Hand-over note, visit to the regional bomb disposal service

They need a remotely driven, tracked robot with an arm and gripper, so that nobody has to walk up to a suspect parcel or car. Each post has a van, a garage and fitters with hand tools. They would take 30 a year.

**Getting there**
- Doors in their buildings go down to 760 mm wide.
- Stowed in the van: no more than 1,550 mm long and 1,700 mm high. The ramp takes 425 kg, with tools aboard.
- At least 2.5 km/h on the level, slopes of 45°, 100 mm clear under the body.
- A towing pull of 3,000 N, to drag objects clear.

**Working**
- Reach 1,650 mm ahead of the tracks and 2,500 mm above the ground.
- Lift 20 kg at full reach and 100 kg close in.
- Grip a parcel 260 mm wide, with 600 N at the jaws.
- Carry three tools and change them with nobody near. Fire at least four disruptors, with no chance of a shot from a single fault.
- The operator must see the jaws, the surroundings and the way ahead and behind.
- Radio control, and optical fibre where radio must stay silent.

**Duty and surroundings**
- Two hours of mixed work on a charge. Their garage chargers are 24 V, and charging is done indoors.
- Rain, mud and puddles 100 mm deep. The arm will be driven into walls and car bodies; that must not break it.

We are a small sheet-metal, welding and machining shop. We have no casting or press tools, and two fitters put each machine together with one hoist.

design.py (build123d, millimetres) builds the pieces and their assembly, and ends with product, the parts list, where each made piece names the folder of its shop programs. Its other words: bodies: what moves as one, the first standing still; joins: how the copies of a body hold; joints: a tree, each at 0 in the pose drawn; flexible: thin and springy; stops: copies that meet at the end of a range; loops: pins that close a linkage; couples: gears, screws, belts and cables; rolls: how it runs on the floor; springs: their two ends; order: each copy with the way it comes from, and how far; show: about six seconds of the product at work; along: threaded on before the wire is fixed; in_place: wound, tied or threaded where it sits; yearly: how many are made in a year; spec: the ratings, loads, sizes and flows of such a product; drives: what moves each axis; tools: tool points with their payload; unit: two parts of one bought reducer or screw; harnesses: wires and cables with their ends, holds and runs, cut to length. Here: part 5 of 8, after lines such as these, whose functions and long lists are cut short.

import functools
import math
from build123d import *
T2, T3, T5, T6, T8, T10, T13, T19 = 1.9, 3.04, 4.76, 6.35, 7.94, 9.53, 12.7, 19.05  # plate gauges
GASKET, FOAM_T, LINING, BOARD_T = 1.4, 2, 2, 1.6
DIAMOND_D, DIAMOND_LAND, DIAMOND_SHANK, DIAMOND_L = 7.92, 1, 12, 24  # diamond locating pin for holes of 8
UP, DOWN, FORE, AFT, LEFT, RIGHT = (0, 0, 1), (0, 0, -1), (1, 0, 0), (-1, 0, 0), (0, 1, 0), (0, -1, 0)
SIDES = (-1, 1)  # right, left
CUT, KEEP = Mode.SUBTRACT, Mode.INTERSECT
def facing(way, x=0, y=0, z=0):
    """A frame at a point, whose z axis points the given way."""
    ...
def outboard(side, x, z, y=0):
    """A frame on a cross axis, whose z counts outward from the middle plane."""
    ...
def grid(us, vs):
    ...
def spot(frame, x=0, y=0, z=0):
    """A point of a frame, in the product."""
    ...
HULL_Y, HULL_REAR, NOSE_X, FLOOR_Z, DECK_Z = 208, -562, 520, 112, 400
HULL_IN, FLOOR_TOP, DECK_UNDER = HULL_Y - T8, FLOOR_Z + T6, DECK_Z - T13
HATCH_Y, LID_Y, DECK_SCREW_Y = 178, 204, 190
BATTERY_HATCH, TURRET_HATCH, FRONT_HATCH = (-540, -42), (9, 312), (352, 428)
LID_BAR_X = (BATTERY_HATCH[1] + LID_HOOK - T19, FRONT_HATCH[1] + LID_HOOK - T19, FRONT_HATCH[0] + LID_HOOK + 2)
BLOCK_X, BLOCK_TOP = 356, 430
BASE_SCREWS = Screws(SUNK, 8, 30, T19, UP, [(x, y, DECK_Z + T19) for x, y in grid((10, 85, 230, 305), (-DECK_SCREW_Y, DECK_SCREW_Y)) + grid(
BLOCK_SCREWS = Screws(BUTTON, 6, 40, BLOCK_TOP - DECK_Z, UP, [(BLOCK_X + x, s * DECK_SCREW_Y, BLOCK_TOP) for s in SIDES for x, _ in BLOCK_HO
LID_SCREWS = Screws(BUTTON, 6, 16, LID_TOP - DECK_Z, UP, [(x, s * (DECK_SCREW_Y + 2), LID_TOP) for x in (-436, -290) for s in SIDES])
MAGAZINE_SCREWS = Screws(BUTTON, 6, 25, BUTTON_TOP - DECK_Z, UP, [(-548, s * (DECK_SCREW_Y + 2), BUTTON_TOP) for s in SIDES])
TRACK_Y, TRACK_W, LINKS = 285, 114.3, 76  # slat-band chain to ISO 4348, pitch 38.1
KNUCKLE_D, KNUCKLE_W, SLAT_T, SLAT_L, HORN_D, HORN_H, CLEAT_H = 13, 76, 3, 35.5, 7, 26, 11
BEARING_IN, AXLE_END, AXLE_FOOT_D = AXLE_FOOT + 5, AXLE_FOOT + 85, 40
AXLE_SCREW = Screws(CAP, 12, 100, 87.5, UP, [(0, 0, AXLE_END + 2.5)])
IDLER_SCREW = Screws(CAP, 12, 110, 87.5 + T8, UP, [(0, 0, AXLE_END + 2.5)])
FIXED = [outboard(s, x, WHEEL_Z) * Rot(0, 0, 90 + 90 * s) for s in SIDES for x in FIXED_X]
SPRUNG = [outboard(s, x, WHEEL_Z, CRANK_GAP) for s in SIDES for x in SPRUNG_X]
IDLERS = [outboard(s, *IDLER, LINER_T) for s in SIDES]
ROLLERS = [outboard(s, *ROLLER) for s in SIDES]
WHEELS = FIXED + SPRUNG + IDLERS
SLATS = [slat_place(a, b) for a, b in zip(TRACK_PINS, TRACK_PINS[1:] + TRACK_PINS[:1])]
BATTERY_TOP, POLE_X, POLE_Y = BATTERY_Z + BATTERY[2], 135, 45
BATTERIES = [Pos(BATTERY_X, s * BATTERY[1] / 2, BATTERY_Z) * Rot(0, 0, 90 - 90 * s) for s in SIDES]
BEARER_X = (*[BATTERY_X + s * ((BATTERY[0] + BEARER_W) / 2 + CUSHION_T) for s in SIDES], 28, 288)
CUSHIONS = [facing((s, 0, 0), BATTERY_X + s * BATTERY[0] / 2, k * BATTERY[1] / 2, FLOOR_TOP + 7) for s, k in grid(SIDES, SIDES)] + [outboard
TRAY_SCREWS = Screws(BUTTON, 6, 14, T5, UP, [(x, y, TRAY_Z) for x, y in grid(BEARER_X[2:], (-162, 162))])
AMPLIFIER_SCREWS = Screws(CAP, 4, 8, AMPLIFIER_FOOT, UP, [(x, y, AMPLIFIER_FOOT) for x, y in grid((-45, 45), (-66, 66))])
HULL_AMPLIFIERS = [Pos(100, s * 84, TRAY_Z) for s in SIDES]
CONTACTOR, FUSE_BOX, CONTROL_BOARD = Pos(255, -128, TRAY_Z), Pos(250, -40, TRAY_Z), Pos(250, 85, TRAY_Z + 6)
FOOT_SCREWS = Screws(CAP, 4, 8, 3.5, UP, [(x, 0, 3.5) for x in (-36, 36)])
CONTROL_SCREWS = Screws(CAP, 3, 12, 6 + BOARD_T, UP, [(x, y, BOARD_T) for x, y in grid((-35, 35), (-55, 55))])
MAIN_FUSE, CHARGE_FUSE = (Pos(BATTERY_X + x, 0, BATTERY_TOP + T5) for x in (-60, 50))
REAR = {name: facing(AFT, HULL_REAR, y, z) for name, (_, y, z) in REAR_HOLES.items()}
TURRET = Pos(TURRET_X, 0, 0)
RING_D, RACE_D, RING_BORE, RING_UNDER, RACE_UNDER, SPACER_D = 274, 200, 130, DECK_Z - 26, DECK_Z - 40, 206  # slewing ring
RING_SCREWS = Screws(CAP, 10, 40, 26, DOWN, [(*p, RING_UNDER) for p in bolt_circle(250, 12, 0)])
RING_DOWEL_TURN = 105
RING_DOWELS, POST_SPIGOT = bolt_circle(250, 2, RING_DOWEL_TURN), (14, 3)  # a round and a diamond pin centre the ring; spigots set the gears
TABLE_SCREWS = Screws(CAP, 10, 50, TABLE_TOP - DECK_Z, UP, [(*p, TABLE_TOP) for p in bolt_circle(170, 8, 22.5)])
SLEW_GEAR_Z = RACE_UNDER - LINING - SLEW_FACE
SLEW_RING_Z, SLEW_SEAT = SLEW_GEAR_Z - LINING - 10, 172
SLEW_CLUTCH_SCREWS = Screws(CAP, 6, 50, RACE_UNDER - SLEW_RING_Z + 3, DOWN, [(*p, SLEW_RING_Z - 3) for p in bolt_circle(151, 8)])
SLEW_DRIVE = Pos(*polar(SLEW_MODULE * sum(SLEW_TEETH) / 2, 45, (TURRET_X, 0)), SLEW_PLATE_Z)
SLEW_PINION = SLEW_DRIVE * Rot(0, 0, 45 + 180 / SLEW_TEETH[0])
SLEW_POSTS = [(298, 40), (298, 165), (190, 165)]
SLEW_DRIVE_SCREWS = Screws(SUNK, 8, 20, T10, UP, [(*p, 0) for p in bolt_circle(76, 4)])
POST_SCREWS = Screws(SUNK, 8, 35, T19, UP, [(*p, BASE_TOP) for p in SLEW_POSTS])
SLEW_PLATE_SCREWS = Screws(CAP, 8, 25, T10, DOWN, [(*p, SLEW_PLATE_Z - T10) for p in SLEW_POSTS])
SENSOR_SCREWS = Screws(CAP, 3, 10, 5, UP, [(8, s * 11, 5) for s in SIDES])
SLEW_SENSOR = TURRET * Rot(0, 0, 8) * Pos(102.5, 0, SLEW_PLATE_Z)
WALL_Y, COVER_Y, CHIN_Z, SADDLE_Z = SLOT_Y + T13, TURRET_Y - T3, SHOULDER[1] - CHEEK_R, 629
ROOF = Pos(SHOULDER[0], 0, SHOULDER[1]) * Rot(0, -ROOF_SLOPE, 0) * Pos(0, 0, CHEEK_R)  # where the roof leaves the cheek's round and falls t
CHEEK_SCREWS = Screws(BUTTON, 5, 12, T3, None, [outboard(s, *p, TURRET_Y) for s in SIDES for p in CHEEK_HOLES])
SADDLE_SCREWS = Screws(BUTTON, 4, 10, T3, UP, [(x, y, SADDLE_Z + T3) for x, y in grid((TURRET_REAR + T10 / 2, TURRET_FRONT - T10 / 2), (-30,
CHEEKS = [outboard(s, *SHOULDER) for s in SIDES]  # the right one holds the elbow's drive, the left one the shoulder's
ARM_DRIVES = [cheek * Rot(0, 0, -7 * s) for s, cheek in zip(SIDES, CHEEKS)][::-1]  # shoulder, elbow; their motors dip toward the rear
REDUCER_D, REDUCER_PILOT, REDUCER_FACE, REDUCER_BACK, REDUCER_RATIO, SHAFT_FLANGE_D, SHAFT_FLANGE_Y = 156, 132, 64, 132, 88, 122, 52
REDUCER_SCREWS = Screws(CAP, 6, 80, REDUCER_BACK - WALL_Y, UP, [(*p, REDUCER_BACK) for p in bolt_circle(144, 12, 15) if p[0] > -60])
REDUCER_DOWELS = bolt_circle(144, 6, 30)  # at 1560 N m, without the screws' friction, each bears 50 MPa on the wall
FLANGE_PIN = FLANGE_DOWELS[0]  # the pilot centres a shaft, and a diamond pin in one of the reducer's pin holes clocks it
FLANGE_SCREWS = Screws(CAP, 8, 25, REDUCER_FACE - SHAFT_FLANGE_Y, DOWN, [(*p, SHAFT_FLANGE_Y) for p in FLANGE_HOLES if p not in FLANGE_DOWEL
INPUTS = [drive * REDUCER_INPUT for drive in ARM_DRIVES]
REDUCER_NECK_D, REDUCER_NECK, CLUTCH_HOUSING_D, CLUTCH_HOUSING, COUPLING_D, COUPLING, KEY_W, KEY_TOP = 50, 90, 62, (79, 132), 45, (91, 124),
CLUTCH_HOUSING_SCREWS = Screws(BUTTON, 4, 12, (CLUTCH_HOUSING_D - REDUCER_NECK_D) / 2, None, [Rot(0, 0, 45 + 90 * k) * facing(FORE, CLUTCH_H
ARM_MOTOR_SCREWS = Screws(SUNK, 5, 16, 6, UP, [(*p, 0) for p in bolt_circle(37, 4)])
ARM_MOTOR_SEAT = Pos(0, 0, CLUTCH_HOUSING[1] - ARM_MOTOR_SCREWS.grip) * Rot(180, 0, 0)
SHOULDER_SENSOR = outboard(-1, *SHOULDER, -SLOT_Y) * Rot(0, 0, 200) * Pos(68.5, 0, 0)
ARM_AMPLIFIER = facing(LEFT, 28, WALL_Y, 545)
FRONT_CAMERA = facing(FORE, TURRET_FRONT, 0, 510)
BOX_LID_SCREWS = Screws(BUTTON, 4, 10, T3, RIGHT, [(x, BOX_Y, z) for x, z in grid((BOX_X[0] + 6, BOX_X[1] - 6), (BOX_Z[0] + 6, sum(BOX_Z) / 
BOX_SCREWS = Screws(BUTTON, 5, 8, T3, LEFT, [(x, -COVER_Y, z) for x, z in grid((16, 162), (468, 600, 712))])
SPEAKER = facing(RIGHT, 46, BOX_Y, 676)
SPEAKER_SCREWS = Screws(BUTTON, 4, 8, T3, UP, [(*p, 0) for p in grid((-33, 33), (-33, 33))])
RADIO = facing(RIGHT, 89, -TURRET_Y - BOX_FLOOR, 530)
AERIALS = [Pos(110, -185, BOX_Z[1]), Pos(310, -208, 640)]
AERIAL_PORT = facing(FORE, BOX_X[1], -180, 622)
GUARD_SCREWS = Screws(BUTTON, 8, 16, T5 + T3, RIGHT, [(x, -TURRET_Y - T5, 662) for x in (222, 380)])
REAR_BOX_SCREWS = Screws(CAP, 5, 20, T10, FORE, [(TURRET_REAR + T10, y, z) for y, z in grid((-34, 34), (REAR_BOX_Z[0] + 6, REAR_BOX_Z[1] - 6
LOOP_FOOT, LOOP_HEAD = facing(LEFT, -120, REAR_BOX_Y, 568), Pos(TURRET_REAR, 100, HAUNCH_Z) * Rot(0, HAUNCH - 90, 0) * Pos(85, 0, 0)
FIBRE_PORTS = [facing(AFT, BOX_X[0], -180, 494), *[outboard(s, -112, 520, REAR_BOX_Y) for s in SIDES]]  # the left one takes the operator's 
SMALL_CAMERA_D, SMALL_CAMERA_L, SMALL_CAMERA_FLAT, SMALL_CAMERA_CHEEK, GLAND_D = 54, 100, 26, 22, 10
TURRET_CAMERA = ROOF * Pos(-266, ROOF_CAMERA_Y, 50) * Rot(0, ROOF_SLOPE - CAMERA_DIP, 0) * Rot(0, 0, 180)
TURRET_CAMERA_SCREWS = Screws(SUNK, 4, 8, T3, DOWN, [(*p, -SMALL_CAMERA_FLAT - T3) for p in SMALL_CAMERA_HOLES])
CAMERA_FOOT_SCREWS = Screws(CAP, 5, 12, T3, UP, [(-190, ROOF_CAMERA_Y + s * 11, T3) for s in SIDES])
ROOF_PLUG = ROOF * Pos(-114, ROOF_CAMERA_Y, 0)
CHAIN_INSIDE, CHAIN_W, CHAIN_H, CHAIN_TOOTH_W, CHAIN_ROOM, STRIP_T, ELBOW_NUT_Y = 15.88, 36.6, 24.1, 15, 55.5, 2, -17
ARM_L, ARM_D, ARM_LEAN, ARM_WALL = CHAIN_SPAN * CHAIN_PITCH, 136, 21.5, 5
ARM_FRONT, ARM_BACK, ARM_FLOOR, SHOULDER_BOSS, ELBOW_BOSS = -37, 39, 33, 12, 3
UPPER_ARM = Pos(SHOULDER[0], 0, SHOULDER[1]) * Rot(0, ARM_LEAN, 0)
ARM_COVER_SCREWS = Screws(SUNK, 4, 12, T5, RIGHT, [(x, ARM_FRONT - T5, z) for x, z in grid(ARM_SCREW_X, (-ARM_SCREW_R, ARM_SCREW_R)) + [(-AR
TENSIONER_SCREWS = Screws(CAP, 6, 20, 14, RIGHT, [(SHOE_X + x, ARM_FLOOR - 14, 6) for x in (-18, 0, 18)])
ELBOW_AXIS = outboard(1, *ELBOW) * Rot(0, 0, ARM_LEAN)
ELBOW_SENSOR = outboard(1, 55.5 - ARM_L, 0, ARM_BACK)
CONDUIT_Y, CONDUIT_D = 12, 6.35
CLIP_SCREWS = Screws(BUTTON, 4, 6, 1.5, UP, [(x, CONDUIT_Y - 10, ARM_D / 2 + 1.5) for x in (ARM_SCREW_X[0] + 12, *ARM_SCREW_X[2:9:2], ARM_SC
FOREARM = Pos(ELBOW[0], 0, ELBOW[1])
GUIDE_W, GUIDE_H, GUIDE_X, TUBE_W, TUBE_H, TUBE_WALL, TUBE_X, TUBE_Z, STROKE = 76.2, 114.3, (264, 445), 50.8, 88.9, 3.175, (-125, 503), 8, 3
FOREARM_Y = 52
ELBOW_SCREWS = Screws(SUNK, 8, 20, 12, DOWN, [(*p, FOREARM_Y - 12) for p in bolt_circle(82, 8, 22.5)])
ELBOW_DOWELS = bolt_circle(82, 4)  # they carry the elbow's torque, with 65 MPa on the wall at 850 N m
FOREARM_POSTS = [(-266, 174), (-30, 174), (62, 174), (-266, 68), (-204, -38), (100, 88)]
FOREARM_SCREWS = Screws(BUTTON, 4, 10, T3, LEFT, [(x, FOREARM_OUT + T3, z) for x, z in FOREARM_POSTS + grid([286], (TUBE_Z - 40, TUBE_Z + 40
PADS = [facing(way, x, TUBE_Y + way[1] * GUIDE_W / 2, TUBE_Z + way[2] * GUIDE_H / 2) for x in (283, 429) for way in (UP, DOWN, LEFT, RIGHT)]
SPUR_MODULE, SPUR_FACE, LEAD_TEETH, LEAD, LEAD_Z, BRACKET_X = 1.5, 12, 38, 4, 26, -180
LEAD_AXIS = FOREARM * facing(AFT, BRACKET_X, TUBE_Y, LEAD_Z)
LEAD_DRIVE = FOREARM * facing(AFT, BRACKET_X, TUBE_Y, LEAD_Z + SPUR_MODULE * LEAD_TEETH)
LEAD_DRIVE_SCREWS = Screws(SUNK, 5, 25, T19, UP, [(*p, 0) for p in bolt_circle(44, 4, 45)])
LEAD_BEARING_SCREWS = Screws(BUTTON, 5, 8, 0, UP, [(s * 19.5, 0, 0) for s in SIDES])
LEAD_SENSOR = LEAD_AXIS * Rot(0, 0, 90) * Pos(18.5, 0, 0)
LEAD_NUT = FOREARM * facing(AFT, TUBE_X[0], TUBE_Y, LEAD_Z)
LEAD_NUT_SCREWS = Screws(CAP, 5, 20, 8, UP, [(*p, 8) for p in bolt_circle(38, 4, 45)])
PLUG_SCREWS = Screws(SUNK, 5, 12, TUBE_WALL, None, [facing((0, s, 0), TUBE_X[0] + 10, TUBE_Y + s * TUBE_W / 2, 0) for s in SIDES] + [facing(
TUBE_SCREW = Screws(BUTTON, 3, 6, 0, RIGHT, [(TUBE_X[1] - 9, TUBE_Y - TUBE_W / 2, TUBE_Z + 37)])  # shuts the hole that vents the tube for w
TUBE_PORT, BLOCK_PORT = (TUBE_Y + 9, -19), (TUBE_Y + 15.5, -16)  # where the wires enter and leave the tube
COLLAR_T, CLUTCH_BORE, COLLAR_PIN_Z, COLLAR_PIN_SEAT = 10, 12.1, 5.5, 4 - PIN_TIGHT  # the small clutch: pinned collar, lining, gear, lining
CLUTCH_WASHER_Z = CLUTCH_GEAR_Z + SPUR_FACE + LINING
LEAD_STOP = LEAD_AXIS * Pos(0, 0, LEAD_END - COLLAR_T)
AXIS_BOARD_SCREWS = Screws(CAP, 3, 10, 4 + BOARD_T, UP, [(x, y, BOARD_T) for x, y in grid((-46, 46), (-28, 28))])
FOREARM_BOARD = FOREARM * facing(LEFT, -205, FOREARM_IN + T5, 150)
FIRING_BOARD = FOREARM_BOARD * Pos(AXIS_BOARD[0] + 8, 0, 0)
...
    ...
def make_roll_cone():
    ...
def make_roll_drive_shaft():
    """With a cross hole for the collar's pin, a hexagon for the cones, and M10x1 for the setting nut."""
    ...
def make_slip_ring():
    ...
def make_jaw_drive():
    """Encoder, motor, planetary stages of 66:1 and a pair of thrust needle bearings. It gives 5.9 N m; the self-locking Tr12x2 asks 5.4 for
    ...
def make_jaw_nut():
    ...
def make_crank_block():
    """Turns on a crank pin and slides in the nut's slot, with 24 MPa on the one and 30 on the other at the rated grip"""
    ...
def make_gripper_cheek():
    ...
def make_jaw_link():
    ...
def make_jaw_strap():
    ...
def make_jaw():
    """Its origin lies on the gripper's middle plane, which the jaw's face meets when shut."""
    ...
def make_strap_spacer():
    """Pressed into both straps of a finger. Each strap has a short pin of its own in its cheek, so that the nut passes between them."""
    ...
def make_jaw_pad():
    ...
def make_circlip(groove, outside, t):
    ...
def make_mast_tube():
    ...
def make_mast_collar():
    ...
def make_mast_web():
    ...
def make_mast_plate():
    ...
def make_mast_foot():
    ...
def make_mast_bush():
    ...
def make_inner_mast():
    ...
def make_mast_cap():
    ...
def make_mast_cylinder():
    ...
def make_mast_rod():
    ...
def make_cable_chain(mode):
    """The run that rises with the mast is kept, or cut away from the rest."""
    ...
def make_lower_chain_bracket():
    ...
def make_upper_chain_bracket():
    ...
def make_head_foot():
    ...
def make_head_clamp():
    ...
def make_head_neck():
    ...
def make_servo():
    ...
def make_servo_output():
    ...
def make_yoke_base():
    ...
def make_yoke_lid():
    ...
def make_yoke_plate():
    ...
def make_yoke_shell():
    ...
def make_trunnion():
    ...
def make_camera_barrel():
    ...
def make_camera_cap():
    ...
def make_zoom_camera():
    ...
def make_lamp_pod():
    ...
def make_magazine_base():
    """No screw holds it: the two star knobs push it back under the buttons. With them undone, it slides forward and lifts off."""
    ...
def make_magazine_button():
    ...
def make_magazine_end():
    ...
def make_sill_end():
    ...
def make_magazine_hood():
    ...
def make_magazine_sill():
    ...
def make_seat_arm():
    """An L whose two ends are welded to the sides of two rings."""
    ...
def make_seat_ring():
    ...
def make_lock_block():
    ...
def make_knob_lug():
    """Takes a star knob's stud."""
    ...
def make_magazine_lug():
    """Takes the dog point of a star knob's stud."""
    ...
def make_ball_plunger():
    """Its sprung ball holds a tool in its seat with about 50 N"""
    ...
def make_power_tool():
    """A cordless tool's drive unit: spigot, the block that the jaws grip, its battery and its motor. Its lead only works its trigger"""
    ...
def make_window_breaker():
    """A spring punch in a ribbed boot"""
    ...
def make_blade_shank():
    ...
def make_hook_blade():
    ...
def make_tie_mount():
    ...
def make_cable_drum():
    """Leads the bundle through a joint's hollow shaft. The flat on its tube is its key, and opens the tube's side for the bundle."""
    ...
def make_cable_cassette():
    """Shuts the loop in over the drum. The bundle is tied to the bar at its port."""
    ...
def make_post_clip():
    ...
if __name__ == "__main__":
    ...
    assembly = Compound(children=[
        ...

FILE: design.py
        *[f * Pos(0, 0, y) * make_ring(20, 28.6, 14) for y in (BEARING_IN, AXLE_END - 14) for f in WHEELS],  # Wheel bearing inner
        *[f * Pos(0, 0, y) * make_ring(29, 47, 14) for y in (BEARING_IN, AXLE_END - 14) for f in WHEELS],  # Wheel bearing outer
        *[place * make_wheel() for place in WHEELS],  # Wheel
        *[f * Pos(0, 0, y) * make_ring(20, 23.8, 7) for y in (BEARING_IN, AXLE_END - 7) for f in ROLLERS],  # Roller bearing inner
        *[f * Pos(0, 0, y) * make_ring(24.2, 32, 7) for y in (BEARING_IN, AXLE_END - 7) for f in ROLLERS],  # Roller bearing outer
        *[place * make_return_roller() for place in ROLLERS],  # Return roller
        *([f * Pos(0, 0, AXLE_END) * make_ring(13, 24, 2.5) for f in WHEELS + ROLLERS] + [LEAD_AXIS * Pos(0, 0, CLUTCH_WASHER_Z) * make_ring(13, 24, 2.5)]),  # Washer M12
        *fitted(AXLE_SCREW, *FIXED, *SPRUNG, *ROLLERS),  # Axle screw
        *fitted(IDLER_SCREW, *IDLERS),  # Idler screw
        *[place * make_wheel_cap() for place in WHEELS],  # Wheel cap
        *[place * make_roller_cap() for place in ROLLERS],  # Roller cap
        *[Pos(0, s * TRACK_Y, 0) * make_track_chain() for s in SIDES],  # Track chain
        *[Pos(0, s * TRACK_Y, 0) * p * Pos(0, 0, SLAT_T) * make_cleat() for s in SIDES for p in SLATS],  # Cleat
        REAR["isolator"] * make_panel_unit(22, 40, (60, 6), (34, 20), (48, 32)),  # Isolator-1
        *[place * make_nut(22, 27, 4) for place in (REAR["isolator"] * Pos(0, 0, -T6 - 4), REAR["stop"] * Pos(0, 0, -T6 - 4), REAR["charge"] * Pos(0, 0, -T6 - 4), REAR["camera"] * Pos(0, 0, -T6 - 4), PANEL * Pos(*TOOL_SOCKET, T2) * Pos(0, 0, -T2 - 4))],  # Large panel nut
        REAR["stop"] * make_panel_unit(22, 40, (30, 14), (40, 28)),  # Stop button-1
        REAR["charge"] * make_panel_unit(22, 24, (34, 4), (28, 18)),  # Charging socket-1
        REAR["camera"] * make_panel_unit(22, 40, (34, 8)),  # Rear camera-1
        REAR["mast"] * make_panel_unit(20, 13, (26, 5)),  # Mast socket-1
        REAR["mast"] * Pos(0, 0, -T6 - 4) * make_nut(20, 25, 4),  # Mast socket nut-1
        *[REAR[name] * make_hull_vent() for name in ("vent", "inlet")],  # Hull vent
        *[REAR[name] * Pos(0, 0, -T6 - 5) * make_nut(50, 55, 5) for name in ("vent", "inlet")],  # Vent nut
        *[place * make_nut(12, 17, 4) for place in (FIBRE_PORTS[2] * Pos(0, 0, -4 - 4), FIBRE_PORTS[1] * Pos(0, 0, -4 - 4), ROOF_PLUG * Pos(0, 0, -T10 - 4), FIBRE_PORTS[0] * Pos(0, 0, -4 - 4), AERIALS[0] * Pos(0, 0, -4 - 4), AERIALS[1] * Pos(0, 0, -6 - 4))],  # Small panel nut
        make_electronics_tray(),  # Electronics tray-1
        *[place * make_amplifier() for place in HULL_AMPLIFIERS],  # Hull amplifier
        *(fitted(AMPLIFIER_SCREWS, *HULL_AMPLIFIERS, ARM_AMPLIFIER, RADIO) + fitted(FOOT_SCREWS, CONTACTOR, FUSE_BOX, MAIN_FUSE, CHARGE_FUSE)),  # Cap screw M4x8
        CONTACTOR * make_stud_unit(48, 60),  # Contactor-1
        FUSE_BOX * make_stud_unit(80, 30),  # Fuse box-1
        *[CONTROL_BOARD * p * Pos(0, 0, -CONTROL_SCREWS.grip) * make_ring(3.2, 6, 6) for p in CONTROL_SCREWS.places],  # Control spacer
        CONTROL_BOARD * make_control_board(),  # Control board-1
        *fitted(CONTROL_SCREWS, CONTROL_BOARD),  # Control board screw
        *(fitted(TRAY_SCREWS) + fitted(MAST_FOOT_SCREWS, MAST) + fitted(SEAT_ARM_SCREWS, *[Pos(0, y) for y in SEAT_Y])),  # Button screw M6x14
        *[place * make_cushion() for place in CUSHIONS],  # Cushion
        *[place * make_battery() for place in BATTERIES],  # Battery
        *[Pos(x, 0, FLOOR_TOP + 233) * make_threaded_rod(8, 232) for x in BEARER_X[:2]],  # Battery rod
        make_battery_strap(),  # Battery strap-1
        *([Pos(x, 0, BATTERY_TOP + T5) * make_nut(8, 13, 6.8) for x in BEARER_X[:2]] + [p * Pos(0, 0, -GUARD_SCREWS.grip - 6.8) * make_nut(8, 13, 6.8) for p in GUARD_SCREWS.places]),  # Nut M8
        MAIN_FUSE * make_stud_unit(30, 18),  # Main fuse-1
        CHARGE_FUSE * make_stud_unit(30, 18),  # Charge fuse-1
        make_base_plate(),  # Base plate-1
        TURRET * make_slewing_ring_outer(),  # Slewing ring outer-1
        TURRET * make_slewing_ring_inner(),  # Slewing ring inner-1
        *fitted(RING_SCREWS, TURRET),  # Ring screw
        TURRET * make_slew_pressure_ring(),  # Slew pressure ring-1
        *[TURRET * Pos(0, 0, z) * make_slew_lining() for z in (SLEW_GEAR_Z - LINING, RACE_UNDER - LINING)],  # Slew lining
        TURRET * Pos(0, 0, SLEW_GEAR_Z) * make_slew_gear(),  # Slew gear-1
        TURRET * Pos(0, 0, SLEW_RING_Z - 4) * make_ring(198.1, 204, 10),  # Slew magnet ring-1
        *[TURRET * p * Pos(0, 0, -3) * make_ring(6.2, 12.5, 3) for p in SLEW_CLUTCH_SCREWS.places],  # Slew clutch spring
        *fitted(SLEW_CLUTCH_SCREWS, TURRET),  # Slew clutch screw
        make_slew_plate(),  # Slew plate-1
        *[Pos(*p) * make_slew_post() for p in SLEW_POSTS],  # Slew post
        SLEW_DRIVE * make_slew_drive(),  # Slew drive-1
        SLEW_PINION * make_slew_drive_shaft(),  # Slew drive shaft-1
        *(fitted(SLEW_DRIVE_SCREWS, SLEW_DRIVE) + fitted(ELBOW_SCREWS, ELBOW_AXIS)),  # Countersunk screw M8x20
        SLEW_PINION * make_slew_pinion(),  # Slew pinion-1
        SLEW_PINION * facing(FORE, 20.5, 0, 10) * make_set_screw(6, 8),  # Slew pinion screw-1
        SLEW_SENSOR * make_read_head(counter=True),  # Slew read head-1

        *(fitted(SENSOR_SCREWS, SLEW_SENSOR, UPPER_ARM * ELBOW_SENSOR, LEAD_SENSOR, SHOULDER_SENSOR, PITCH_SENSOR, WRIST * ROLL_SENSOR) + fitted(AXIS_BOARD_SCREWS, FOREARM_BOARD * Pos(0, 0, 4), WRIST * WRIST_BOARD, FIRING_BOARD * Pos(0, 0, 4))
          + fitted(CASSETTE_SCREWS, *CASSETTES)),  # Cap screw M3x10
        *fitted(POST_SCREWS),  # Post screw
        *fitted(BASE_SCREWS),  # Base screw
        TURRET * make_slew_spacer(),  # Slew spacer-1
        TURRET * Pos(0, 0, DECK_Z + 10.4) * make_o_ring(199, 4),  # Slew seal-1
        TURRET * make_turntable(),  # Turntable-1
        make_turret_front(),  # Turret front-1
        make_right_wall(),  # Right wall-1
        make_left_wall(),  # Left wall-1
        make_turret_back(),  # Turret back-1
        make_turret_bar(),  # Turret bar-1
        make_right_rim(),  # Right rim-1
        make_left_rim(),  # Left rim-1
        *fitted(TABLE_SCREWS, TURRET),  # Turntable screw
        ARM_AMPLIFIER * make_amplifier(),  # Arm amplifier-1
        FRONT_CAMERA * make_panel_unit(36, 40, (56, 4), (44, 10)),  # Front camera-1
        FRONT_CAMERA * Pos(0, 0, -T10 - 4) * make_nut(36, 41, 4),  # Front camera nut-1
        make_rear_box(),  # Rear box-1
        make_rear_box_end(),  # Rear box end-1
        LOOP_FOOT * make_panel_unit(25, 19, (32, 18), bore=19),  # Loop foot-1
        *[place * make_nut(25, 30, 4) for place in (LOOP_FOOT * Pos(0, 0, -4 - 4), LOOP_HEAD * Pos(0, 0, -T10 - 4))],  # Conduit nut
        FIBRE_PORTS[1] * make_panel_unit(12, 12, (18, 5), (15, 34)),  # Fibre socket-1
        FIBRE_PORTS[2] * make_panel_unit(12, 12, (18, 5), (16, 22)),  # Tether socket-1
        *(fitted(REAR_BOX_SCREWS) + fitted(LEAD_NUT_SCREWS, LEAD_NUT)),  # Cap screw M5x20
        LOOP_HEAD * make_panel_unit(25, 19, (32, 18), bore=19),  # Loop head-1
        ROOF_PLUG * make_angle_plug(T10),  # Roof plug-1
        UPPER_ARM * make_upper_arm(),  # Upper arm-1
        ELBOW_AXIS * Pos(0, 0, ELBOW_BOSS) * make_ring(45, 55, 15),  # Inner elbow bearing inner-1
        ELBOW_AXIS * Pos(0, 0, ELBOW_BOSS) * make_ring(55.2, 68, 15),  # Inner elbow bearing outer-1
        ELBOW_AXIS * Pos(0, 0, ARM_BACK - 15) * make_ring(45, 55, 15),  # Outer elbow bearing inner-1
        ELBOW_AXIS * Pos(0, 0, ARM_BACK - 15) * make_ring(55.2, 68, 15),  # Outer elbow bearing outer-1
        UPPER_ARM * ELBOW_SENSOR * make_read_head(),  # Elbow read head-1
        UPPER_ARM * Pos(0, CONDUIT_Y, (ARM_D + CONDUIT_D) / 2) * make_arm_conduit(),  # Arm conduit-1
        *[UPPER_ARM * p * make_conduit_clip() for p in CLIP_SCREWS.places],  # Conduit clip
        *fitted(CLIP_SCREWS, UPPER_ARM),  # Clip screw
        FOREARM * make_forearm_wall(),  # Forearm wall-1
        FOREARM * make_lead_bracket(),  # Lead bracket-1
        *[FOREARM * outboard(1, *p) * make_forearm_post() for p in FOREARM_POSTS],  # Forearm post
        *[f * Pos(p.position.X, 0, 0) * make_board_pad() for f in (FOREARM_BOARD, FIRING_BOARD) for p in AXIS_BOARD_SCREWS.places[::2]],  # Board pad
        FOREARM * make_guide_tube(),  # Guide tube-1
        FOREARM * make_forearm_keel(),  # Forearm keel-1
        FOREARM * make_forearm_roof(),  # Forearm roof-1
        TOOL_KNOB * Pos(0, 0, -T5) * make_knob_lug(),  # Roof lug-1
        ELBOW_AXIS * make_elbow_shaft(),  # Elbow shaft-1
        *[ELBOW_AXIS * Pos(*p, FOREARM_Y - 12) * make_ring(0, 10, 20) for p in ELBOW_DOWELS],  # Elbow dowel
        ELBOW_AXIS * Pos(0, 0, FOREARM_Y - 12) * make_ring(104.1, 110, 8),  # Elbow magnet ring-1
        *[f * p * Pos(0, 0, -AXIS_BOARD_SCREWS.grip) * make_ring(3.2, 6, 4) for f in (FOREARM_BOARD * Pos(0, 0, 4), WRIST * WRIST_BOARD, FIRING_BOARD * Pos(0, 0, 4)) for p in AXIS_BOARD_SCREWS.places],  # Axis board spacer
        FOREARM_BOARD * Pos(0, 0, 4) * make_axis_board(),  # Forearm board-1
        FIRING_BOARD * Pos(0, 0, 4) * make_firing_board(),  # Firing board-1
        ARMING_SWITCH * make_panel_unit(19, 26, (23, 4)),  # Arming switch-1
        ARMING_SWITCH * Pos(0, 0, -T5 - 4) * make_nut(19, 22, 4),  # Arming switch nut-1
        *[FOREARM * p * make_slide_pad() for p in PADS],  # Slide pad
        FOREARM * make_wiper(),  # Wiper-1
        FOREARM * make_tool_rail(),  # Tool rail-1
        *fitted(TOOL_RAIL_SCREWS, FOREARM),  # Tool rail screw
        LEAD_DRIVE * make_gear_motor(LEAD_DRIVE_SCREWS, 26, (56, 36), (54, 88), (46, 22), (40, 14)),  # Lead drive-1
        LEAD_DRIVE * make_motor_shaft(-T19 - 20, 24, (1, 24)),  # Lead drive shaft-1
        *fitted(LEAD_DRIVE_SCREWS, LEAD_DRIVE),  # Lead drive screw
        LEAD_AXIS * Pos(0, 0, -15.9) * make_ring(12, 18, 15.9),  # Lead bearing inner-1
        LEAD_AXIS * Pos(0, 0, -15.9) * make_ring(18.2, 32, 15.9),  # Lead bearing outer-1
        *(fitted(LEAD_BEARING_SCREWS, LEAD_AXIS) + fitted(BOX_SCREWS)),  # Button screw M5x8
        LEAD_SENSOR * make_read_head(counter=True),  # Lead read head-1
        FOREARM * make_telescope_tube(),  # Telescope tube-1
        FOREARM * make_wrist_block(),  # Wrist block-1
        FOREARM * facing(FORE, TUBE_X[1] + 0.5, *BLOCK_PORT) * make_ring(5.4, 12.5, 7),  # Block grommet-1
        PITCH_DRIVE * make_gear_motor(PITCH_DRIVE_SCREWS, 22, (40, 58), (39, 71), (36, 22), (30, 12)),  # Pitch drive-1
        PITCH_DRIVE * make_motor_shaft(-28, 23, (4, 23)),  # Pitch drive shaft-1
        *fitted(PITCH_DRIVE_SCREWS, PITCH_DRIVE),  # Pitch drive screw
        FOREARM * make_tube_plug(),  # Tube plug-1
        FOREARM * facing(FORE, TUBE_X[0] + 2, *TUBE_PORT) * make_ring(7.2, 18, 16),  # Tube grommet-1
        LEAD_NUT * make_lead_nut(),  # Lead nut-1
        LEAD_AXIS * make_lead_screw(),  # Lead screw-1
        *fitted(PLUG_SCREWS, FOREARM),  # Plug screw
        *[place * make_clutch_collar() for place in (LEAD_AXIS, LEAD_STOP)],  # Lead collar
        *[f * facing(FORE, -13, 0, COLLAR_PIN_Z) * make_ring(0, 4, 26) for f in (LEAD_AXIS, ROLL_CLUTCH, LEAD_STOP)],  # Collar pin
        LEAD_AXIS * Pos(0, 0, 3.5) * make_ring(28.1, 36, 6),  # Lead magnet ring-1
        *[LEAD_AXIS * Pos(0, 0, z) * make_small_lining() for z in (COLLAR_T, CLUTCH_WASHER_Z - LINING)],  # Lead lining
        LEAD_AXIS * Rot(0, 0, 180 / LEAD_TEETH) * make_lead_gear(),  # Lead gear-1
        LEAD_AXIS * Pos(0, 0, CLUTCH_WASHER_Z + 2.5) * make_ring(12.2, 25, 1),  # Lead clutch spring-1
        LEAD_AXIS * Pos(0, 0, CLUTCH_WASHER_Z + 3.5) * make_nut(12, 18, 6),  # Clutch nut-1
        LEAD_DRIVE * make_lead_pinion(),  # Lead pinion-1
        LEAD_DRIVE * facing(FORE, 13, 0, 5.5) * make_set_screw(5, 8),  # Lead pinion screw-1
        PANEL * make_socket_panel(),  # Socket panel-1
        *[PANEL * Pos(*p, T2) * make_panel_unit(10, 10, (15, 5)) for p in TRIGGER_SOCKETS],  # Trigger socket
        *[PANEL * Pos(*p, T2) * Pos(0, 0, -T2 - 4) * make_nut(10, 13, 4) for p in TRIGGER_SOCKETS],  # Trigger socket nut
        PANEL * Pos(*TOOL_SOCKET, T2) * make_panel_unit(22, 12, (32, 4), (28, 20)),  # Tool socket-1
        *(fitted(PANEL_SCREWS, PANEL) + fitted(BARREL_SCREWS, WRIST) + fitted(NECK_SCREW, *YOKES) + fitted(TUBE_SCREW, FOREARM)),  # Button screw M3x6
        TOOL_KNOB * make_star_knob(15),  # Tool knob-1
        ELBOW_AXIS * make_elbow_sprocket(),  # Elbow sprocket-1
        ELBOW_AXIS * Pos(0, 0, ELBOW_NUT_Y - 7) * make_locknut(30, 45, 7),  # Elbow locknut-1
        UPPER_ARM * facing(RIGHT) * make_drive_sprocket(),  # Drive sprocket-1
        UPPER_ARM * make_chain_tensioner(),  # Chain tensioner-1
        *[UPPER_ARM * p * Pos(0, 0, -1.6) * make_ring(6.4, 12, 1.6) for p in TENSIONER_SCREWS.places],  # Tensioner washer
        *(fitted(TENSIONER_SCREWS, UPPER_ARM) + fitted(GRIP_CHEEK_SCREWS, WRIST, FINGERS[0])),  # Cap screw M6x20
        UPPER_ARM * make_elbow_chain(),  # Elbow chain-1
        *[UPPER_ARM * Pos(0, 0, z) * make_chain_strip() for z in (-CHAIN_ROOM, CHAIN_ROOM - STRIP_T)],  # Chain strip
        UPPER_ARM * make_arm_cover(),  # Arm cover-1
        CHEEKS[0] * make_arm_bush(),  # Arm bush-1
        *(fitted(ARM_COVER_SCREWS, UPPER_ARM) + fitted(ROLL_DRIVE_SCREWS, ROLL_DRIVE) + fitted(WORM_CAP_SCREWS, PITCH_DRIVE) + fitted(YOKE_SCREWS, *[f * Rot(0, 0, turn) for f in YOKES for turn in (0, 180)])),  # Countersunk screw M4x12
        CHEEKS[0] * Pos(0, 0, 45.15) * make_circlip(42.5, 52, 1.75),  # Sprocket circlip-1
        *[place * make_arm_drive() for place in ARM_DRIVES],  # Arm drive
        *[UPPER_ARM * facing(way) * make_arm_drive_flange() for way in (LEFT, RIGHT)],  # Arm drive flange
        *[place * make_arm_drive_input() for place in INPUTS],  # Arm drive input
        UPPER_ARM * facing(LEFT) * make_shoulder_shaft(),  # Shoulder shaft-1
        INPUTS[0] * make_slip_coupling(),  # Shoulder clutch-1
        INPUTS[0] * ARM_MOTOR_SEAT * make_gear_motor(ARM_MOTOR_SCREWS, 22, (62, 40), (70, 112), (64, 24), (44, 10)),  # Shoulder motor-1
        INPUTS[0] * make_keyed_shaft(COUPLING[1] - 16, CLUTCH_HOUSING[1] + 20, COUPLING[1] - 15),  # Shoulder motor shaft-1
        UPPER_ARM * facing(RIGHT) * make_chain_shaft(),  # Chain shaft-1
        INPUTS[1] * make_slip_coupling(),  # Elbow clutch-1
        INPUTS[1] * ARM_MOTOR_SEAT * make_gear_motor(ARM_MOTOR_SCREWS, 22, (62, 40), (70, 112), (64, 24), (44, 10)),  # Elbow motor-1
        INPUTS[1] * make_keyed_shaft(COUPLING[1] - 16, CLUTCH_HOUSING[1] + 20, COUPLING[1] - 15),  # Elbow motor shaft-1
        *([UPPER_ARM * facing(way) * Pos(*FLANGE_PIN, SHAFT_FLANGE_Y) * make_diamond_pin() for way in (LEFT, RIGHT)] + [TURRET * Pos(*RING_DOWELS[1], DECK_Z + DIAMOND_SHANK) * Rot(0, 0, RING_DOWEL_TURN) * Rot(180, 0, 0) * make_diamond_pin()]),  # Flange dowel
        *(fitted(FLANGE_SCREWS, UPPER_ARM * facing(LEFT), UPPER_ARM * facing(RIGHT)) + fitted(SLEW_PLATE_SCREWS) + fitted(MAST_SCREWS)),  # Cap screw M8x25
        *[place * make_clutch_housing() for place in INPUTS],  # Clutch housing
        *(fitted(CLUTCH_HOUSING_SCREWS, *INPUTS) + fitted(CABLE_CHAIN_SCREWS, MAST)),  # Button screw M4x12
        *fitted(ARM_MOTOR_SCREWS, *[f * ARM_MOTOR_SEAT for f in INPUTS]),  # Arm motor screw
        *[f * Pos(*p, WALL_Y - 12) * make_ring(0, 6, 24) for f in ARM_DRIVES for p in REDUCER_DOWELS],  # Arm drive dowel
        *fitted(REDUCER_SCREWS, *ARM_DRIVES),  # Arm drive screw
        CHEEKS[1] * Pos(0, 0, ARM_BACK) * make_ring(128, 136, 8),  # Shoulder magnet ring-1
        make_saddle(),  # Saddle-1
        *(fitted(SADDLE_SCREWS) + fitted(WRIST_COVER_SCREWS, FOREARM) + fitted(BOX_LID_SCREWS) + fitted(FOREARM_SCREWS, FOREARM)),  # Button screw M4x10
        SHOULDER_SENSOR * make_read_head(),  # Shoulder read head-1
        PITCH_AXIS * Pos(0, 0, FOREARM_Y) * make_ring(30, 39, 13),  # Outer pitch bearing inner-1
        PITCH_AXIS * Pos(0, 0, FOREARM_Y) * make_ring(39.2, 55, 13),  # Outer pitch bearing outer-1
        PITCH_AXIS * Pos(0, 0, FOREARM_Y + 13) * make_ring(30.1, 37, 3),  # Pitch spacer-1
        PITCH_AXIS * Pos(0, 0, WRIST_FLOOR - 13) * make_ring(30, 39, 13),  # Inner pitch bearing inner-1
        PITCH_AXIS * Pos(0, 0, WRIST_FLOOR - 13) * make_ring(39.2, 55, 13),  # Inner pitch bearing outer-1
        PITCH_SENSOR * make_read_head(),  # Pitch read head-1
        WRIST * make_wrist_barrel(),  # Wrist barrel-1
        WRIST * facing(FORE, 50) * make_ring(50, 56, 7),  # Front roll bearing inner-1
        WRIST * facing(FORE, 50) * make_ring(56.2, 65, 7),  # Front roll bearing outer-1
        WRIST * facing(FORE, GEAR_FLOOR) * make_ring(35, 40, 7),  # Rear roll bearing inner-1
        WRIST * facing(FORE, GEAR_FLOOR) * make_ring(40.2, 47, 7),  # Rear roll bearing outer-1
        WRIST * ROLL_SENSOR * make_read_head(),  # Roll read head-1
        WRIST * facing(FORE, GEAR_FLOOR + 9, *WRIST_WAY[0]) * make_ring(4.6, 9, 7),  # Barrel grommet-1
        WRIST * make_roll_spindle(),  # Roll spindle-1
        WRIST * facing(FORE, 63.7) * make_o_ring(60, 2.62),  # Roll seal-1
        WRIST * Pos(FLANGE_X - 6, 0, 37) * make_ring(2.4, 5.5, 6),  # Spindle grommet-1
        WRIST * make_jaw_drive(),  # Jaw drive-1
        WRIST * facing(FORE, 60) * make_ring(0, 12, 115),  # Jaw spindle-1
        *fitted(JAW_DRIVE_SCREWS, WRIST),  # Jaw drive screw
        WRIST * ROLL_AXIS * make_roll_gear(),  # Roll gear-1
        WRIST * facing(FORE, ROLL_GEAR_X + 1) * make_ring(8.7, 12.5, 8),  # Rotor bush-1
        WRIST * facing(FORE, GEAR_FLOOR - 8.5) * make_ring(42.1, 48, 7),  # Roll magnet ring-1
        *fitted(ROLL_GEAR_SCREWS, WRIST * ROLL_AXIS),  # Roll gear screw
        WRIST * make_motor_plate(),  # Motor plate-1
        WRIST * SLIP_RING * make_slip_ring(),  # Slip ring-1
        WRIST * SLIP_RING * Pos(0, 0, -28) * make_ring(0, 8.9, 48),  # Slip ring rotor-1
        *fitted(SLIP_RING_SCREWS, WRIST * SLIP_RING),  # Slip ring screw
        WRIST * WRIST_BOARD * make_axis_board(),  # Wrist board-1
        ROLL_DRIVE * make_gear_motor(ROLL_DRIVE_SCREWS, 22, (42, 46), (40, 52), (34, 16)),  # Roll drive-1
        ROLL_CLUTCH * make_roll_drive_shaft(),  # Roll drive shaft-1
        ROLL_CLUTCH * make_clutch_collar(),  # Roll collar-1
        *[ROLL_CLUTCH * p * make_roll_cone() for p in (Pos(0, 0, COLLAR_T), facing(DOWN, 0, 0, CLUTCH_WASHER_Z))],  # Roll cone
        ROLL_CLUTCH * Rot(0, 0, 180 / ROLL_TEETH[0]) * make_roll_pinion(),  # Roll pinion-1
        ROLL_CLUTCH * Pos(0, 0, CLUTCH_WASHER_Z) * make_ring(10.2, 23, ROLL_SPRING_H),  # Roll clutch spring-1
        ROLL_CLUTCH * Pos(0, 0, CLUTCH_WASHER_Z + ROLL_SPRING_H) * make_nut(10, 16, 5),  # Roll clutch nut-1
        *fitted(MOTOR_PLATE_SCREWS, WRIST),  # Motor plate screw
        PITCH_AXIS * make_pitch_shaft(),  # Pitch shaft-1
        *(fitted(PITCH_SCREWS, PITCH_AXIS) + fitted(MAST_ROD_SCREW, MAST)),  # Countersunk screw M6x20
        PITCH_AXIS * Pos(0, 0, PITCH_FLANGE + 5) * make_ring(68.1, 74, 7),  # Pitch magnet ring-1
        WRIST * Pos(NUT_X, 0, 0) * make_jaw_nut(),  # Jaw nut-1
        WRIST * make_gripper_cheek(),  # Upper cheek-1
        WRIST * GRIP_CAMERA * make_small_camera_housing(),  # Gripper camera housing-1
        WRIST * GRIP_CAMERA * make_small_camera(),  # Gripper camera-1
        *fitted(GRIP_CAMERA_SCREWS, WRIST * GRIP_CAMERA),  # Gripper camera screw
        *[place * make_jaw() for place in FINGERS],  # Jaw
        *[f * Pos(*LINK_PIVOT) * make_jaw_link() for f in FINGERS],  # Jaw link
        *[f * Pos(*STRAP_PIVOT, z) * make_jaw_strap() for f in FINGERS for z in (-LINK_HALF, FORK_HALF)],  # Jaw strap
        *[f * Pos(*STRAP_PIVOT) * Pos(STRAP_TIE, 0) * make_strap_spacer() for f in FINGERS],  # Strap spacer
        *([f * Pos(x + LINK_L, y, -15) * make_ring(0, 8, 30) for f in FINGERS for x, y in (LINK_PIVOT, STRAP_PIVOT)] + [f * Pos(*LINK_PIVOT) * Pos(*CRANK_PIN, -15) * make_ring(0, 8, 30) for f in FINGERS] + [TURRET * Pos(*RING_DOWELS[0], DECK_Z - 12) * make_ring(0, 8, 30)]),  # Dowel pin 8x30
        *[f * Pos(*LINK_PIVOT) * Pos(*CRANK_PIN) * make_crank_block() for f in FINGERS],  # Crank block
        *[f * p * make_jaw_pad() for f in FINGERS for p in JAW_PADS],  # Jaw pad
        FINGERS[0] * make_gripper_cheek(),  # Lower cheek-1
        *[f * Pos(*LINK_PIVOT, -25) * make_ring(0, 8, 50) for f in FINGERS],  # Cheek pin
        *[f * Pos(STRAP_PIVOT[0], s * STRAP_PIVOT[1], CHEEK_OUT - 18) * make_ring(0, 8, 18) for f in FINGERS[::-1] for s in SIDES],  # Strap pin
        *[PITCH_AXIS * p * make_pitch_clutch_plate() for p in (Pos(0, 0, WRIST_FLOOR), facing(DOWN, 0, 0, PITCH_SPRING_Y))],  # Pitch clutch plate
        PITCH_AXIS * Pos(0, 0, WHEEL_Y) * make_worm_wheel(),  # Worm wheel-1
        PITCH_DRIVE * make_worm(),  # Worm-1
        PITCH_DRIVE * Pos(0, 0, WORM_WALL - NEEDLE_W) * make_ring(16.04, 22, NEEDLE_W),  # Worm needle bearing-1

        PITCH_DRIVE * Pos(0, 0, WORM_BEARING_Z) * make_ring(15, 24, 15.9),  # Worm bearing inner-1
        PITCH_DRIVE * Pos(0, 0, WORM_BEARING_Z) * make_ring(24.2, 35, 15.9),  # Worm bearing outer-1
        PITCH_DRIVE * Pos(0, 0, WORM_NUT_Z) * make_locknut(15, 25, 5),  # Worm locknut-1
        PITCH_AXIS * Pos(0, 0, PITCH_SPRING_Y) * make_ring(25.4, 50, 3),  # Pitch clutch spring-1
        PITCH_AXIS * facing(DOWN, 0, 0, PITCH_SPRING_Y + 10) * make_locknut(25, 38, 7),  # Pitch locknut-1
        WRIST * make_barrel_cover(),  # Barrel cover-1
        WRIST * make_barrel_end(),  # Barrel end-1
        PITCH_DRIVE * make_worm_cap(),  # Worm cap-1
        FOREARM * make_wrist_cover(),  # Wrist cover-1
        ROOF * make_camera_bracket(),  # Camera bracket-1
        TURRET_CAMERA * make_small_camera_housing(),  # Turret camera housing-1
        TURRET_CAMERA * make_small_camera(),  # Turret camera-1
        *[f * facing(AFT, -SMALL_CAMERA_L / 2) * make_camera_gland() for f in (WRIST * GRIP_CAMERA, TURRET_CAMERA)],  # Camera gland
        *fitted(TURRET_CAMERA_SCREWS, TURRET_CAMERA),  # Turret camera screw
        *fitted(CAMERA_FOOT_SCREWS, ROOF),  # Camera foot screw
        make_left_cover(),  # Left cover-1
        make_right_cover(),  # Right cover-1
        make_side_box(),  # Side box-1
        FIBRE_PORTS[0] * make_panel_unit(12, 12, (18, 5), (13, 16)),  # Fibre port-1
        RADIO * make_amplifier(),  # Radio-1
        AERIALS[0] * make_panel_unit(12, 14, (17, 4), (11, 16), (15, 32), (10, 44)),  # Data aerial socket-1
        AERIALS[0] * make_whip(44, 182),  # Data aerial-1
        make_guard_strap(),  # Guard strap-1
        Pos(*spot(AERIALS[1])[:2]) * make_guard_ring(),  # Guard ring-1
        AERIALS[1] * make_panel_unit(12, 46, (17, 4), (11, 16), (15, 30)),  # Video aerial socket-1
        AERIALS[1] * make_whip(30, 182),  # Video aerial-1
        *fitted(GUARD_SCREWS),  # Guard screw
        AERIAL_PORT * Pos(0, 0, -4) * make_ring(2, 7, 4),  # Aerial grommet-1
        *fitted(CHEEK_SCREWS),  # Cheek screw
        make_side_box_lid(),  # Side box lid-1
        SPEAKER * make_loudspeaker(),  # Loudspeaker-1
        *fitted(SPEAKER_SCREWS, SPEAKER),  # Speaker screw
        FOREARM_CLAMP * make_head_foot(),  # Head foot-1
        MAST * make_mast_tube(),  # Mast tube-1
        MAST * Pos(0, 0, DECK_Z - T6 - 4) * make_mast_collar(),  # Mast collar-1
        MAST * make_mast_web(),  # Mast web-1
        make_mast_plate(),  # Mast plate-1
        MAST * make_lower_chain_bracket(),  # Lower chain bracket-1
        MAST * make_mast_bush(),  # Mast bush-1
        MAST * facing(LEFT, 0, MAST_W / 2 - 4, MAST_PORT_Z) * make_ring(4, 8.5, 4),  # Mast grommet-1
        MAST * make_inner_mast(),  # Inner mast-1
        MAST * make_mast_cap(),  # Mast cap-1
        MAST * make_upper_chain_bracket(),  # Upper chain bracket-1
        MAST * make_mast_foot(),  # Mast foot-1
        MAST * make_mast_cylinder(),  # Mast cylinder-1
        MAST * make_mast_rod(),  # Mast rod-1
        *fitted(MAST_BASE_SCREW, MAST),  # Mast base screw
        MAST * make_cable_chain(CUT),  # Cable chain-1
        MAST * make_cable_chain(KEEP),  # Cable chain run-1
        *[place * make_head_clamp() for place in CLAMPS],  # Head clamp
        *fitted(MAST_CLAMP_SCREWS, MAST_CLAMP),  # Mast clamp screw
        *fitted(HEAD_FOOT_SCREWS, FOREARM_CLAMP),  # Head foot screw
        *[place * make_head_neck() for place in YOKES],  # Head neck
        *[f * Pos(0, 0, NECK_GROMMET_Z - 3) * make_ring(2.4, 27, 6) for f in YOKES],  # Neck grommet
        *[f * PAN_SERVO * make_servo() for f in YOKES],  # Pan servo
        *[f * PAN_SERVO * make_servo_output() for f in YOKES],  # Pan output
        *fitted(SERVO_SCREWS, *[f * PAN_SERVO for f in YOKES], *[f * TILT_SERVO for f in CAMERAS]),  # Servo screw
        *[place * make_yoke_base() for place in YOKES],  # Yoke base
        *fitted(SERVO_OUT_SCREWS, *[f * PAN_SERVO for f in YOKES], *[f * TILT_OUTPUT for f in YOKES]),  # Servo output screw
        *[place * make_yoke_lid() for place in YOKES],  # Yoke lid
        *fitted(YOKE_LID_SCREWS, *YOKES),  # Yoke lid screw
        *[f * Rot(0, 0, turn) * make_yoke_plate() for f in YOKES for turn in (0, 180)],  # Yoke plate
        *[place * make_camera_barrel() for place in CAMERAS],  # Camera barrel
        *[f * p * make_lamp_pod() for f in CAMERAS for p in LAMPS],  # Lamp pod
        *[f * p * Pos(0, 0, CAMERA_X[1] - 28) * make_ring(0, 34.9, 26) for f in CAMERAS for p in LAMPS],  # Lamp
        *[f * facing(FORE, CAMERA_X[1] - 7) * make_ring(0, CAMERA_BORE - 0.2, 3) for f in CAMERAS],  # Camera window
        *[place * make_zoom_camera() for place in CAMERAS],  # Zoom camera
        *[f * TILT_SERVO * make_servo() for f in CAMERAS],  # Tilt servo
        *[f * TILT_OUTPUT * make_servo_output() for f in YOKES],  # Tilt output
        *[f * facing(RIGHT, 0, 0, TILT_Z) * make_trunnion() for f in YOKES],  # Trunnion
        *[place * make_camera_cap() for place in CAMERAS],  # Camera cap
        *[f * facing(DOWN, x, 0, 0.05 - CAMERA_BORE / 2 - 12) * make_set_screw(5, 12) for f in CAMERAS for x in (48, CAMERA_X[0] + 6)],  # Camera set screw
        *[f * Rot(0, 0, turn) * make_yoke_shell() for f in YOKES for turn in (0, 180)],  # Yoke shell
        *[screw for screws in (YOKE_SHELL_SCREWS, YOKE_TOP_SCREW) for screw in fitted(screws, *[f * Rot(0, 0, turn) for f in YOKES for turn in (0, 180)])],  # Yoke shell screw
        *[f * facing(FORE, SPIGOT_D / 2 + 29.97, 0, CLAMP_H / 2) * make_star_knob(30) for f in CLAMPS],  # Head knob
        MAST_SOCKET * make_panel_unit(16, 5, (32, 3), (28, 22), (16, 28)),  # Mast plug-1
        FOREARM * make_forearm_cover(),  # Forearm cover-1
        make_gasket(FRONT_HATCH),  # Front gasket-1
        *[p * Pos(0, 0, -BLOCK_SCREWS.grip) * make_ring(7, 13, GASKET) for p in BLOCK_SCREWS.places],  # Front lid washer
        make_front_lid(),  # Front lid-1
        *[Pos(x, 0, DECK_Z + GASKET - T19) * make_lid_bar() for x in LID_BAR_X],  # Lid bar
        *[Pos(BLOCK_X, s * DECK_SCREW_Y, 0) * make_corner_block() for s in SIDES],  # Corner block
        *fitted(BLOCK_SCREWS),  # Block screw
        make_gasket(BATTERY_HATCH),  # Battery gasket-1
        *[p * Pos(0, 0, -screws.grip) * make_ring(7, 13, GASKET) for screws in (MAGAZINE_SCREWS, LID_SCREWS, LOCK_SCREWS) for p in screws.places],  # Battery lid washer
        make_battery_lid(),  # Battery lid-1
        make_magazine_base(),  # Magazine base-1
        make_magazine_sill(),  # Magazine sill-1
        *[Pos(0, y, 0) * make_magazine_end() for y in (-MAGAZINE_Y, MAGAZINE_Y - T3)],  # Magazine end
        *[Pos(0, y, 0) * make_sill_end() for y in (-MAGAZINE_Y, MAGAZINE_Y - T3)],  # Sill end
        *[f * KNOB_STUD.places[0] * Pos(0, 0, -KNOB_STUD.length) * make_magazine_lug() for f in LOCKS],  # Magazine lug
        make_magazine_hood(),  # Magazine hood-1
        *[Pos(0, y, 0) * make_seat_arm() for y in SEAT_Y],  # Seat arm
        *[place * make_seat_ring() for place in SEATS],  # Seat ring
        *[f * facing(LEFT, 0, -SEAT_D / 2, SEAT_PIN_Z) * make_ring(0, 5, 10) for f in SEATS],  # Seat pin
        *[f * facing(LEFT, 0, SEAT_BORE / 2, SEAT_PIN_Z) * make_ball_plunger() for f in SEATS],  # Seat plunger
        *fitted(LID_SCREWS),  # Battery lid screw
        *[Pos(p.position.X, p.position.Y) * make_magazine_button() for p in MAGAZINE_SCREWS.places],  # Magazine button
        *fitted(MAGAZINE_SCREWS),  # Magazine screw
        *[place * make_lock_block() for place in LOCKS],  # Lock block
        *fitted(LOCK_SCREWS),  # Lock screw
        *[f * KNOB_STUD.places[0] * make_star_knob(KNOB_STUD.length, 6) for f in LOCKS],  # Lock knob
        SEATS[2] * make_power_tool(),  # Power tool-1
        TOOL_PLUG * make_panel_unit(20, 16, (26, 56)),  # Tool plug-1
        SEATS[3] * make_window_breaker(),  # Window breaker-1
        SEATS[4] * make_blade_shank(),  # Blade shank-1
        SEATS[4] * make_hook_blade(),  # Hook blade-1
        *[place * make_cable_drum() for place in DRUMS],  # Cable drum
        *[place * make_cable_cassette() for place in CASSETTES],  # Cable cassette
        POST_CLIP * make_post_clip(),  # Post clip-1
        *[place * make_tie_mount() for place in TIE_MOUNTS],  # Tie mount
    ])


# ---- The product
def copies(name, first, last=None):
    return [f"{name}-{k}" for k in range(first, (last or first) + 1)]


def put(names, way, travel):
    return {"put": names, "from": list(way), "travel": travel}


def put_loop(k):
    """A joint's cable drum, and the cassette over it."""
    return [put([f"Cable drum-{k}"], LEFT, 120), put([f"Cable cassette-{k}"], LEFT, 120), put(copies("Cap screw M3x10", 23 + 2 * k, 24 + 2 * k), LEFT, 12)]


def made(name, material, finish, **more):
    return {name: {"folder": name.lower().replace(" ", "_"), "material": material, "finish": finish, **more}}


def hinge(name, on, at, axis, span=None, **more):
    return {"name": name, "type": "hinge", "on": on, "moves": more.pop("moves", name), "at": list(at), "axis": list(axis), **({"range": list(span)} if span else {}), **more}


def slide(name, on, at, axis, span, **more):
    return {**hinge(name, on, at, axis, span, **more), "type": "slide"}


SHEET_AL, BAR_AL, STAINLESS, STEEL, ALLOY, WEAR_STEEL = "aluminium 5052-H32", "aluminium 6061-T6", "stainless steel 304", "structural steel S355", "alloy steel 42CrMo4", "wear steel 450 HB"
BRONZE, EPDM = "phosphor bronze", "rubber EPDM"
ACETAL = "acetal (POM)"  # a UV-stabilised grade
PTFE = "PTFE"  # a bronze-filled bearing grade with a friction of 0.1
LAMINATE = "phenolic laminate"  # the clutch linings are resin-bonded friction sheet with a friction of 0.35
YELLOW, BLACK, GREY, BRIGHT, ZINC = "#f5d50a paint", "#1d1d20 paint", "#9a99a2 anodised aluminium", "stainless steel", "zinc steel"
SIDE_NAMES = ("right", "left")
CRANK_NAMES = [f"{side} crank {k}" for side, k in grid(SIDE_NAMES, (1, 2))]
RUNNERS = [  # joint, the body that carries it, copy
    *[(f"{side} wheel {k}", "hull", f"Wheel-{n}") for n, (side, k) in enumerate(grid(SIDE_NAMES, (1, 4)), 1)],
    *[(f"{side} wheel {k + 1}", f"{side} crank {k}", f"Wheel-{n}") for n, (side, k) in enumerate(grid(SIDE_NAMES, (1, 2)), 5)],
    *[(f"{side} idler", f"{side} tensioner", f"Wheel-{n}") for n, side in enumerate(SIDE_NAMES, 9)],
    *[(f"{side} roller", "hull", f"Return roller-{n}") for n, side in enumerate(SIDE_NAMES, 1)],
]
HEAD_NAMES = (("mast", "mast"), ("arm", "forearm"))  # each head, and the body that carries it
REDUCER = "hollow cycloidal reducer 88:1 with bevel input, 1200 N m"

# ---- Wiring
# Supply: two 12 V batteries in series, main fuse 150 A, isolator; the charging socket has a fuse of 20 A at the battery. No rail touches the hull.
# The fuse box under the turret has electronic fuses, which the isolator resets: nothing in it has to be reached.
#   DRIVE, 24 V behind the contactor. Each branch bears all its motors at once, at their full power and 85%, or up to the controller's cap:
#     tracks 84 A, fuse 100; turret and mast 14 A, fuse 15; shoulder 17.2 and elbow 12.3 A, capped at 24 together, fuse 25, AWG10;
#     telescope and pitch 7.4 A each, roll and jaws 4.4 A each, capped at 20 together, fuse 21, AWG10 and AWG12; on from the forearm board to the wrist 8.8 A, capped at 7, fuse 7.5, AWG18.
#     The controller slows the tracks while the arm moves. Behind 2 A each, DRIVE_AUX feeds brakes and pan and tilt servos, and FIRE_SUPPLY the firing board.
#   +24V, ahead of the contactor, 5 A: control board, the amplifiers' logic, radio, the other boards' logic, lamps and cameras. Each board makes its own 5 V and 3.3 V.
#     Resettable fuses of 1.1 and 1.5 A guard the thin wires: HEAD feeds a camera; AUX feeds stop circuit, amplifiers' logic and rear camera.
# The stop button lies in the contactor's coil circuit: it cuts DRIVE, and with it every motor, servo and firing line, and the spring brakes fall in.
# Firing: at rest a relay shorts each trigger socket and parts both its poles from the robot. A shot needs the arming key turned, the arming relay pulled in
# by the forearm board's processor, and the socket's relay pulled in by the firing board's own. The tool socket has only dry contacts, for a cordless tool's trigger.
# Track amplifier: both track motors with brakes and encoders. Turret and mast amplifier: slew motor with brake and encoder, mast actuator, mast head's servos.
# Arm amplifier: shoulder and elbow motors with brakes, encoders and angle sensors. Control board: the turret's multi-turn sensor, rear camera, mast camera.
# Forearm board: telescope and pitch motors, their brakes, encoders and sensors (the telescope's is multi-turn), arm head. Wrist board: roll motor with brake and sensor;
# jaw motor and gripper camera through the slip ring. Radio: front and turret cameras, loudspeaker, aerials, and the fibre to the tether socket.
# One twisted CAN pair joins them all. One board at a time puts its camera and that camera's own return on the video coax, which ends in the radio's floating input.
HERE = Location()
COLOURS = {"DRIVE": "red", "+24V": "orange", "HEAD": "orange", "AUX": "orange", "BAT": "red", "GND": "black", "+5V": "pink", "CANH": "yellow", "CANL": "green", "MOTOR": "brown", "BRAKE": "grey", "COIL": "violet", "FIRE": "blue", "WRIST": "red"}
GEAR_MOTOR = ["MOTOR+", "MOTOR-", "BRAKE+", "BRAKE-", "+5V", "GND", "STEP", "SIDE"]
FINE, SIGNAL, SUPPLY, SMALL_MOTOR = ("AWG28 PTFE", 0.05), ("AWG26 PTFE", 0.1), ("AWG24 PTFE", 1), ("AWG20 PTFE", 4.4)
LARGE_MOTOR, HEAVY_CONTACTS = ("AWG18 PTFE", 7.4), {"amps": 8.5}  # Micro-Fit contacts 43030-0038, two of them loaded in a plug
HEAD_WIRES, CAMERA_WIRES, LIFT_WIRES = [("AWG26 PTFE", 0.9)] * 2 + [FINE], [SIGNAL], [("AWG22 PTFE", 1.5)]
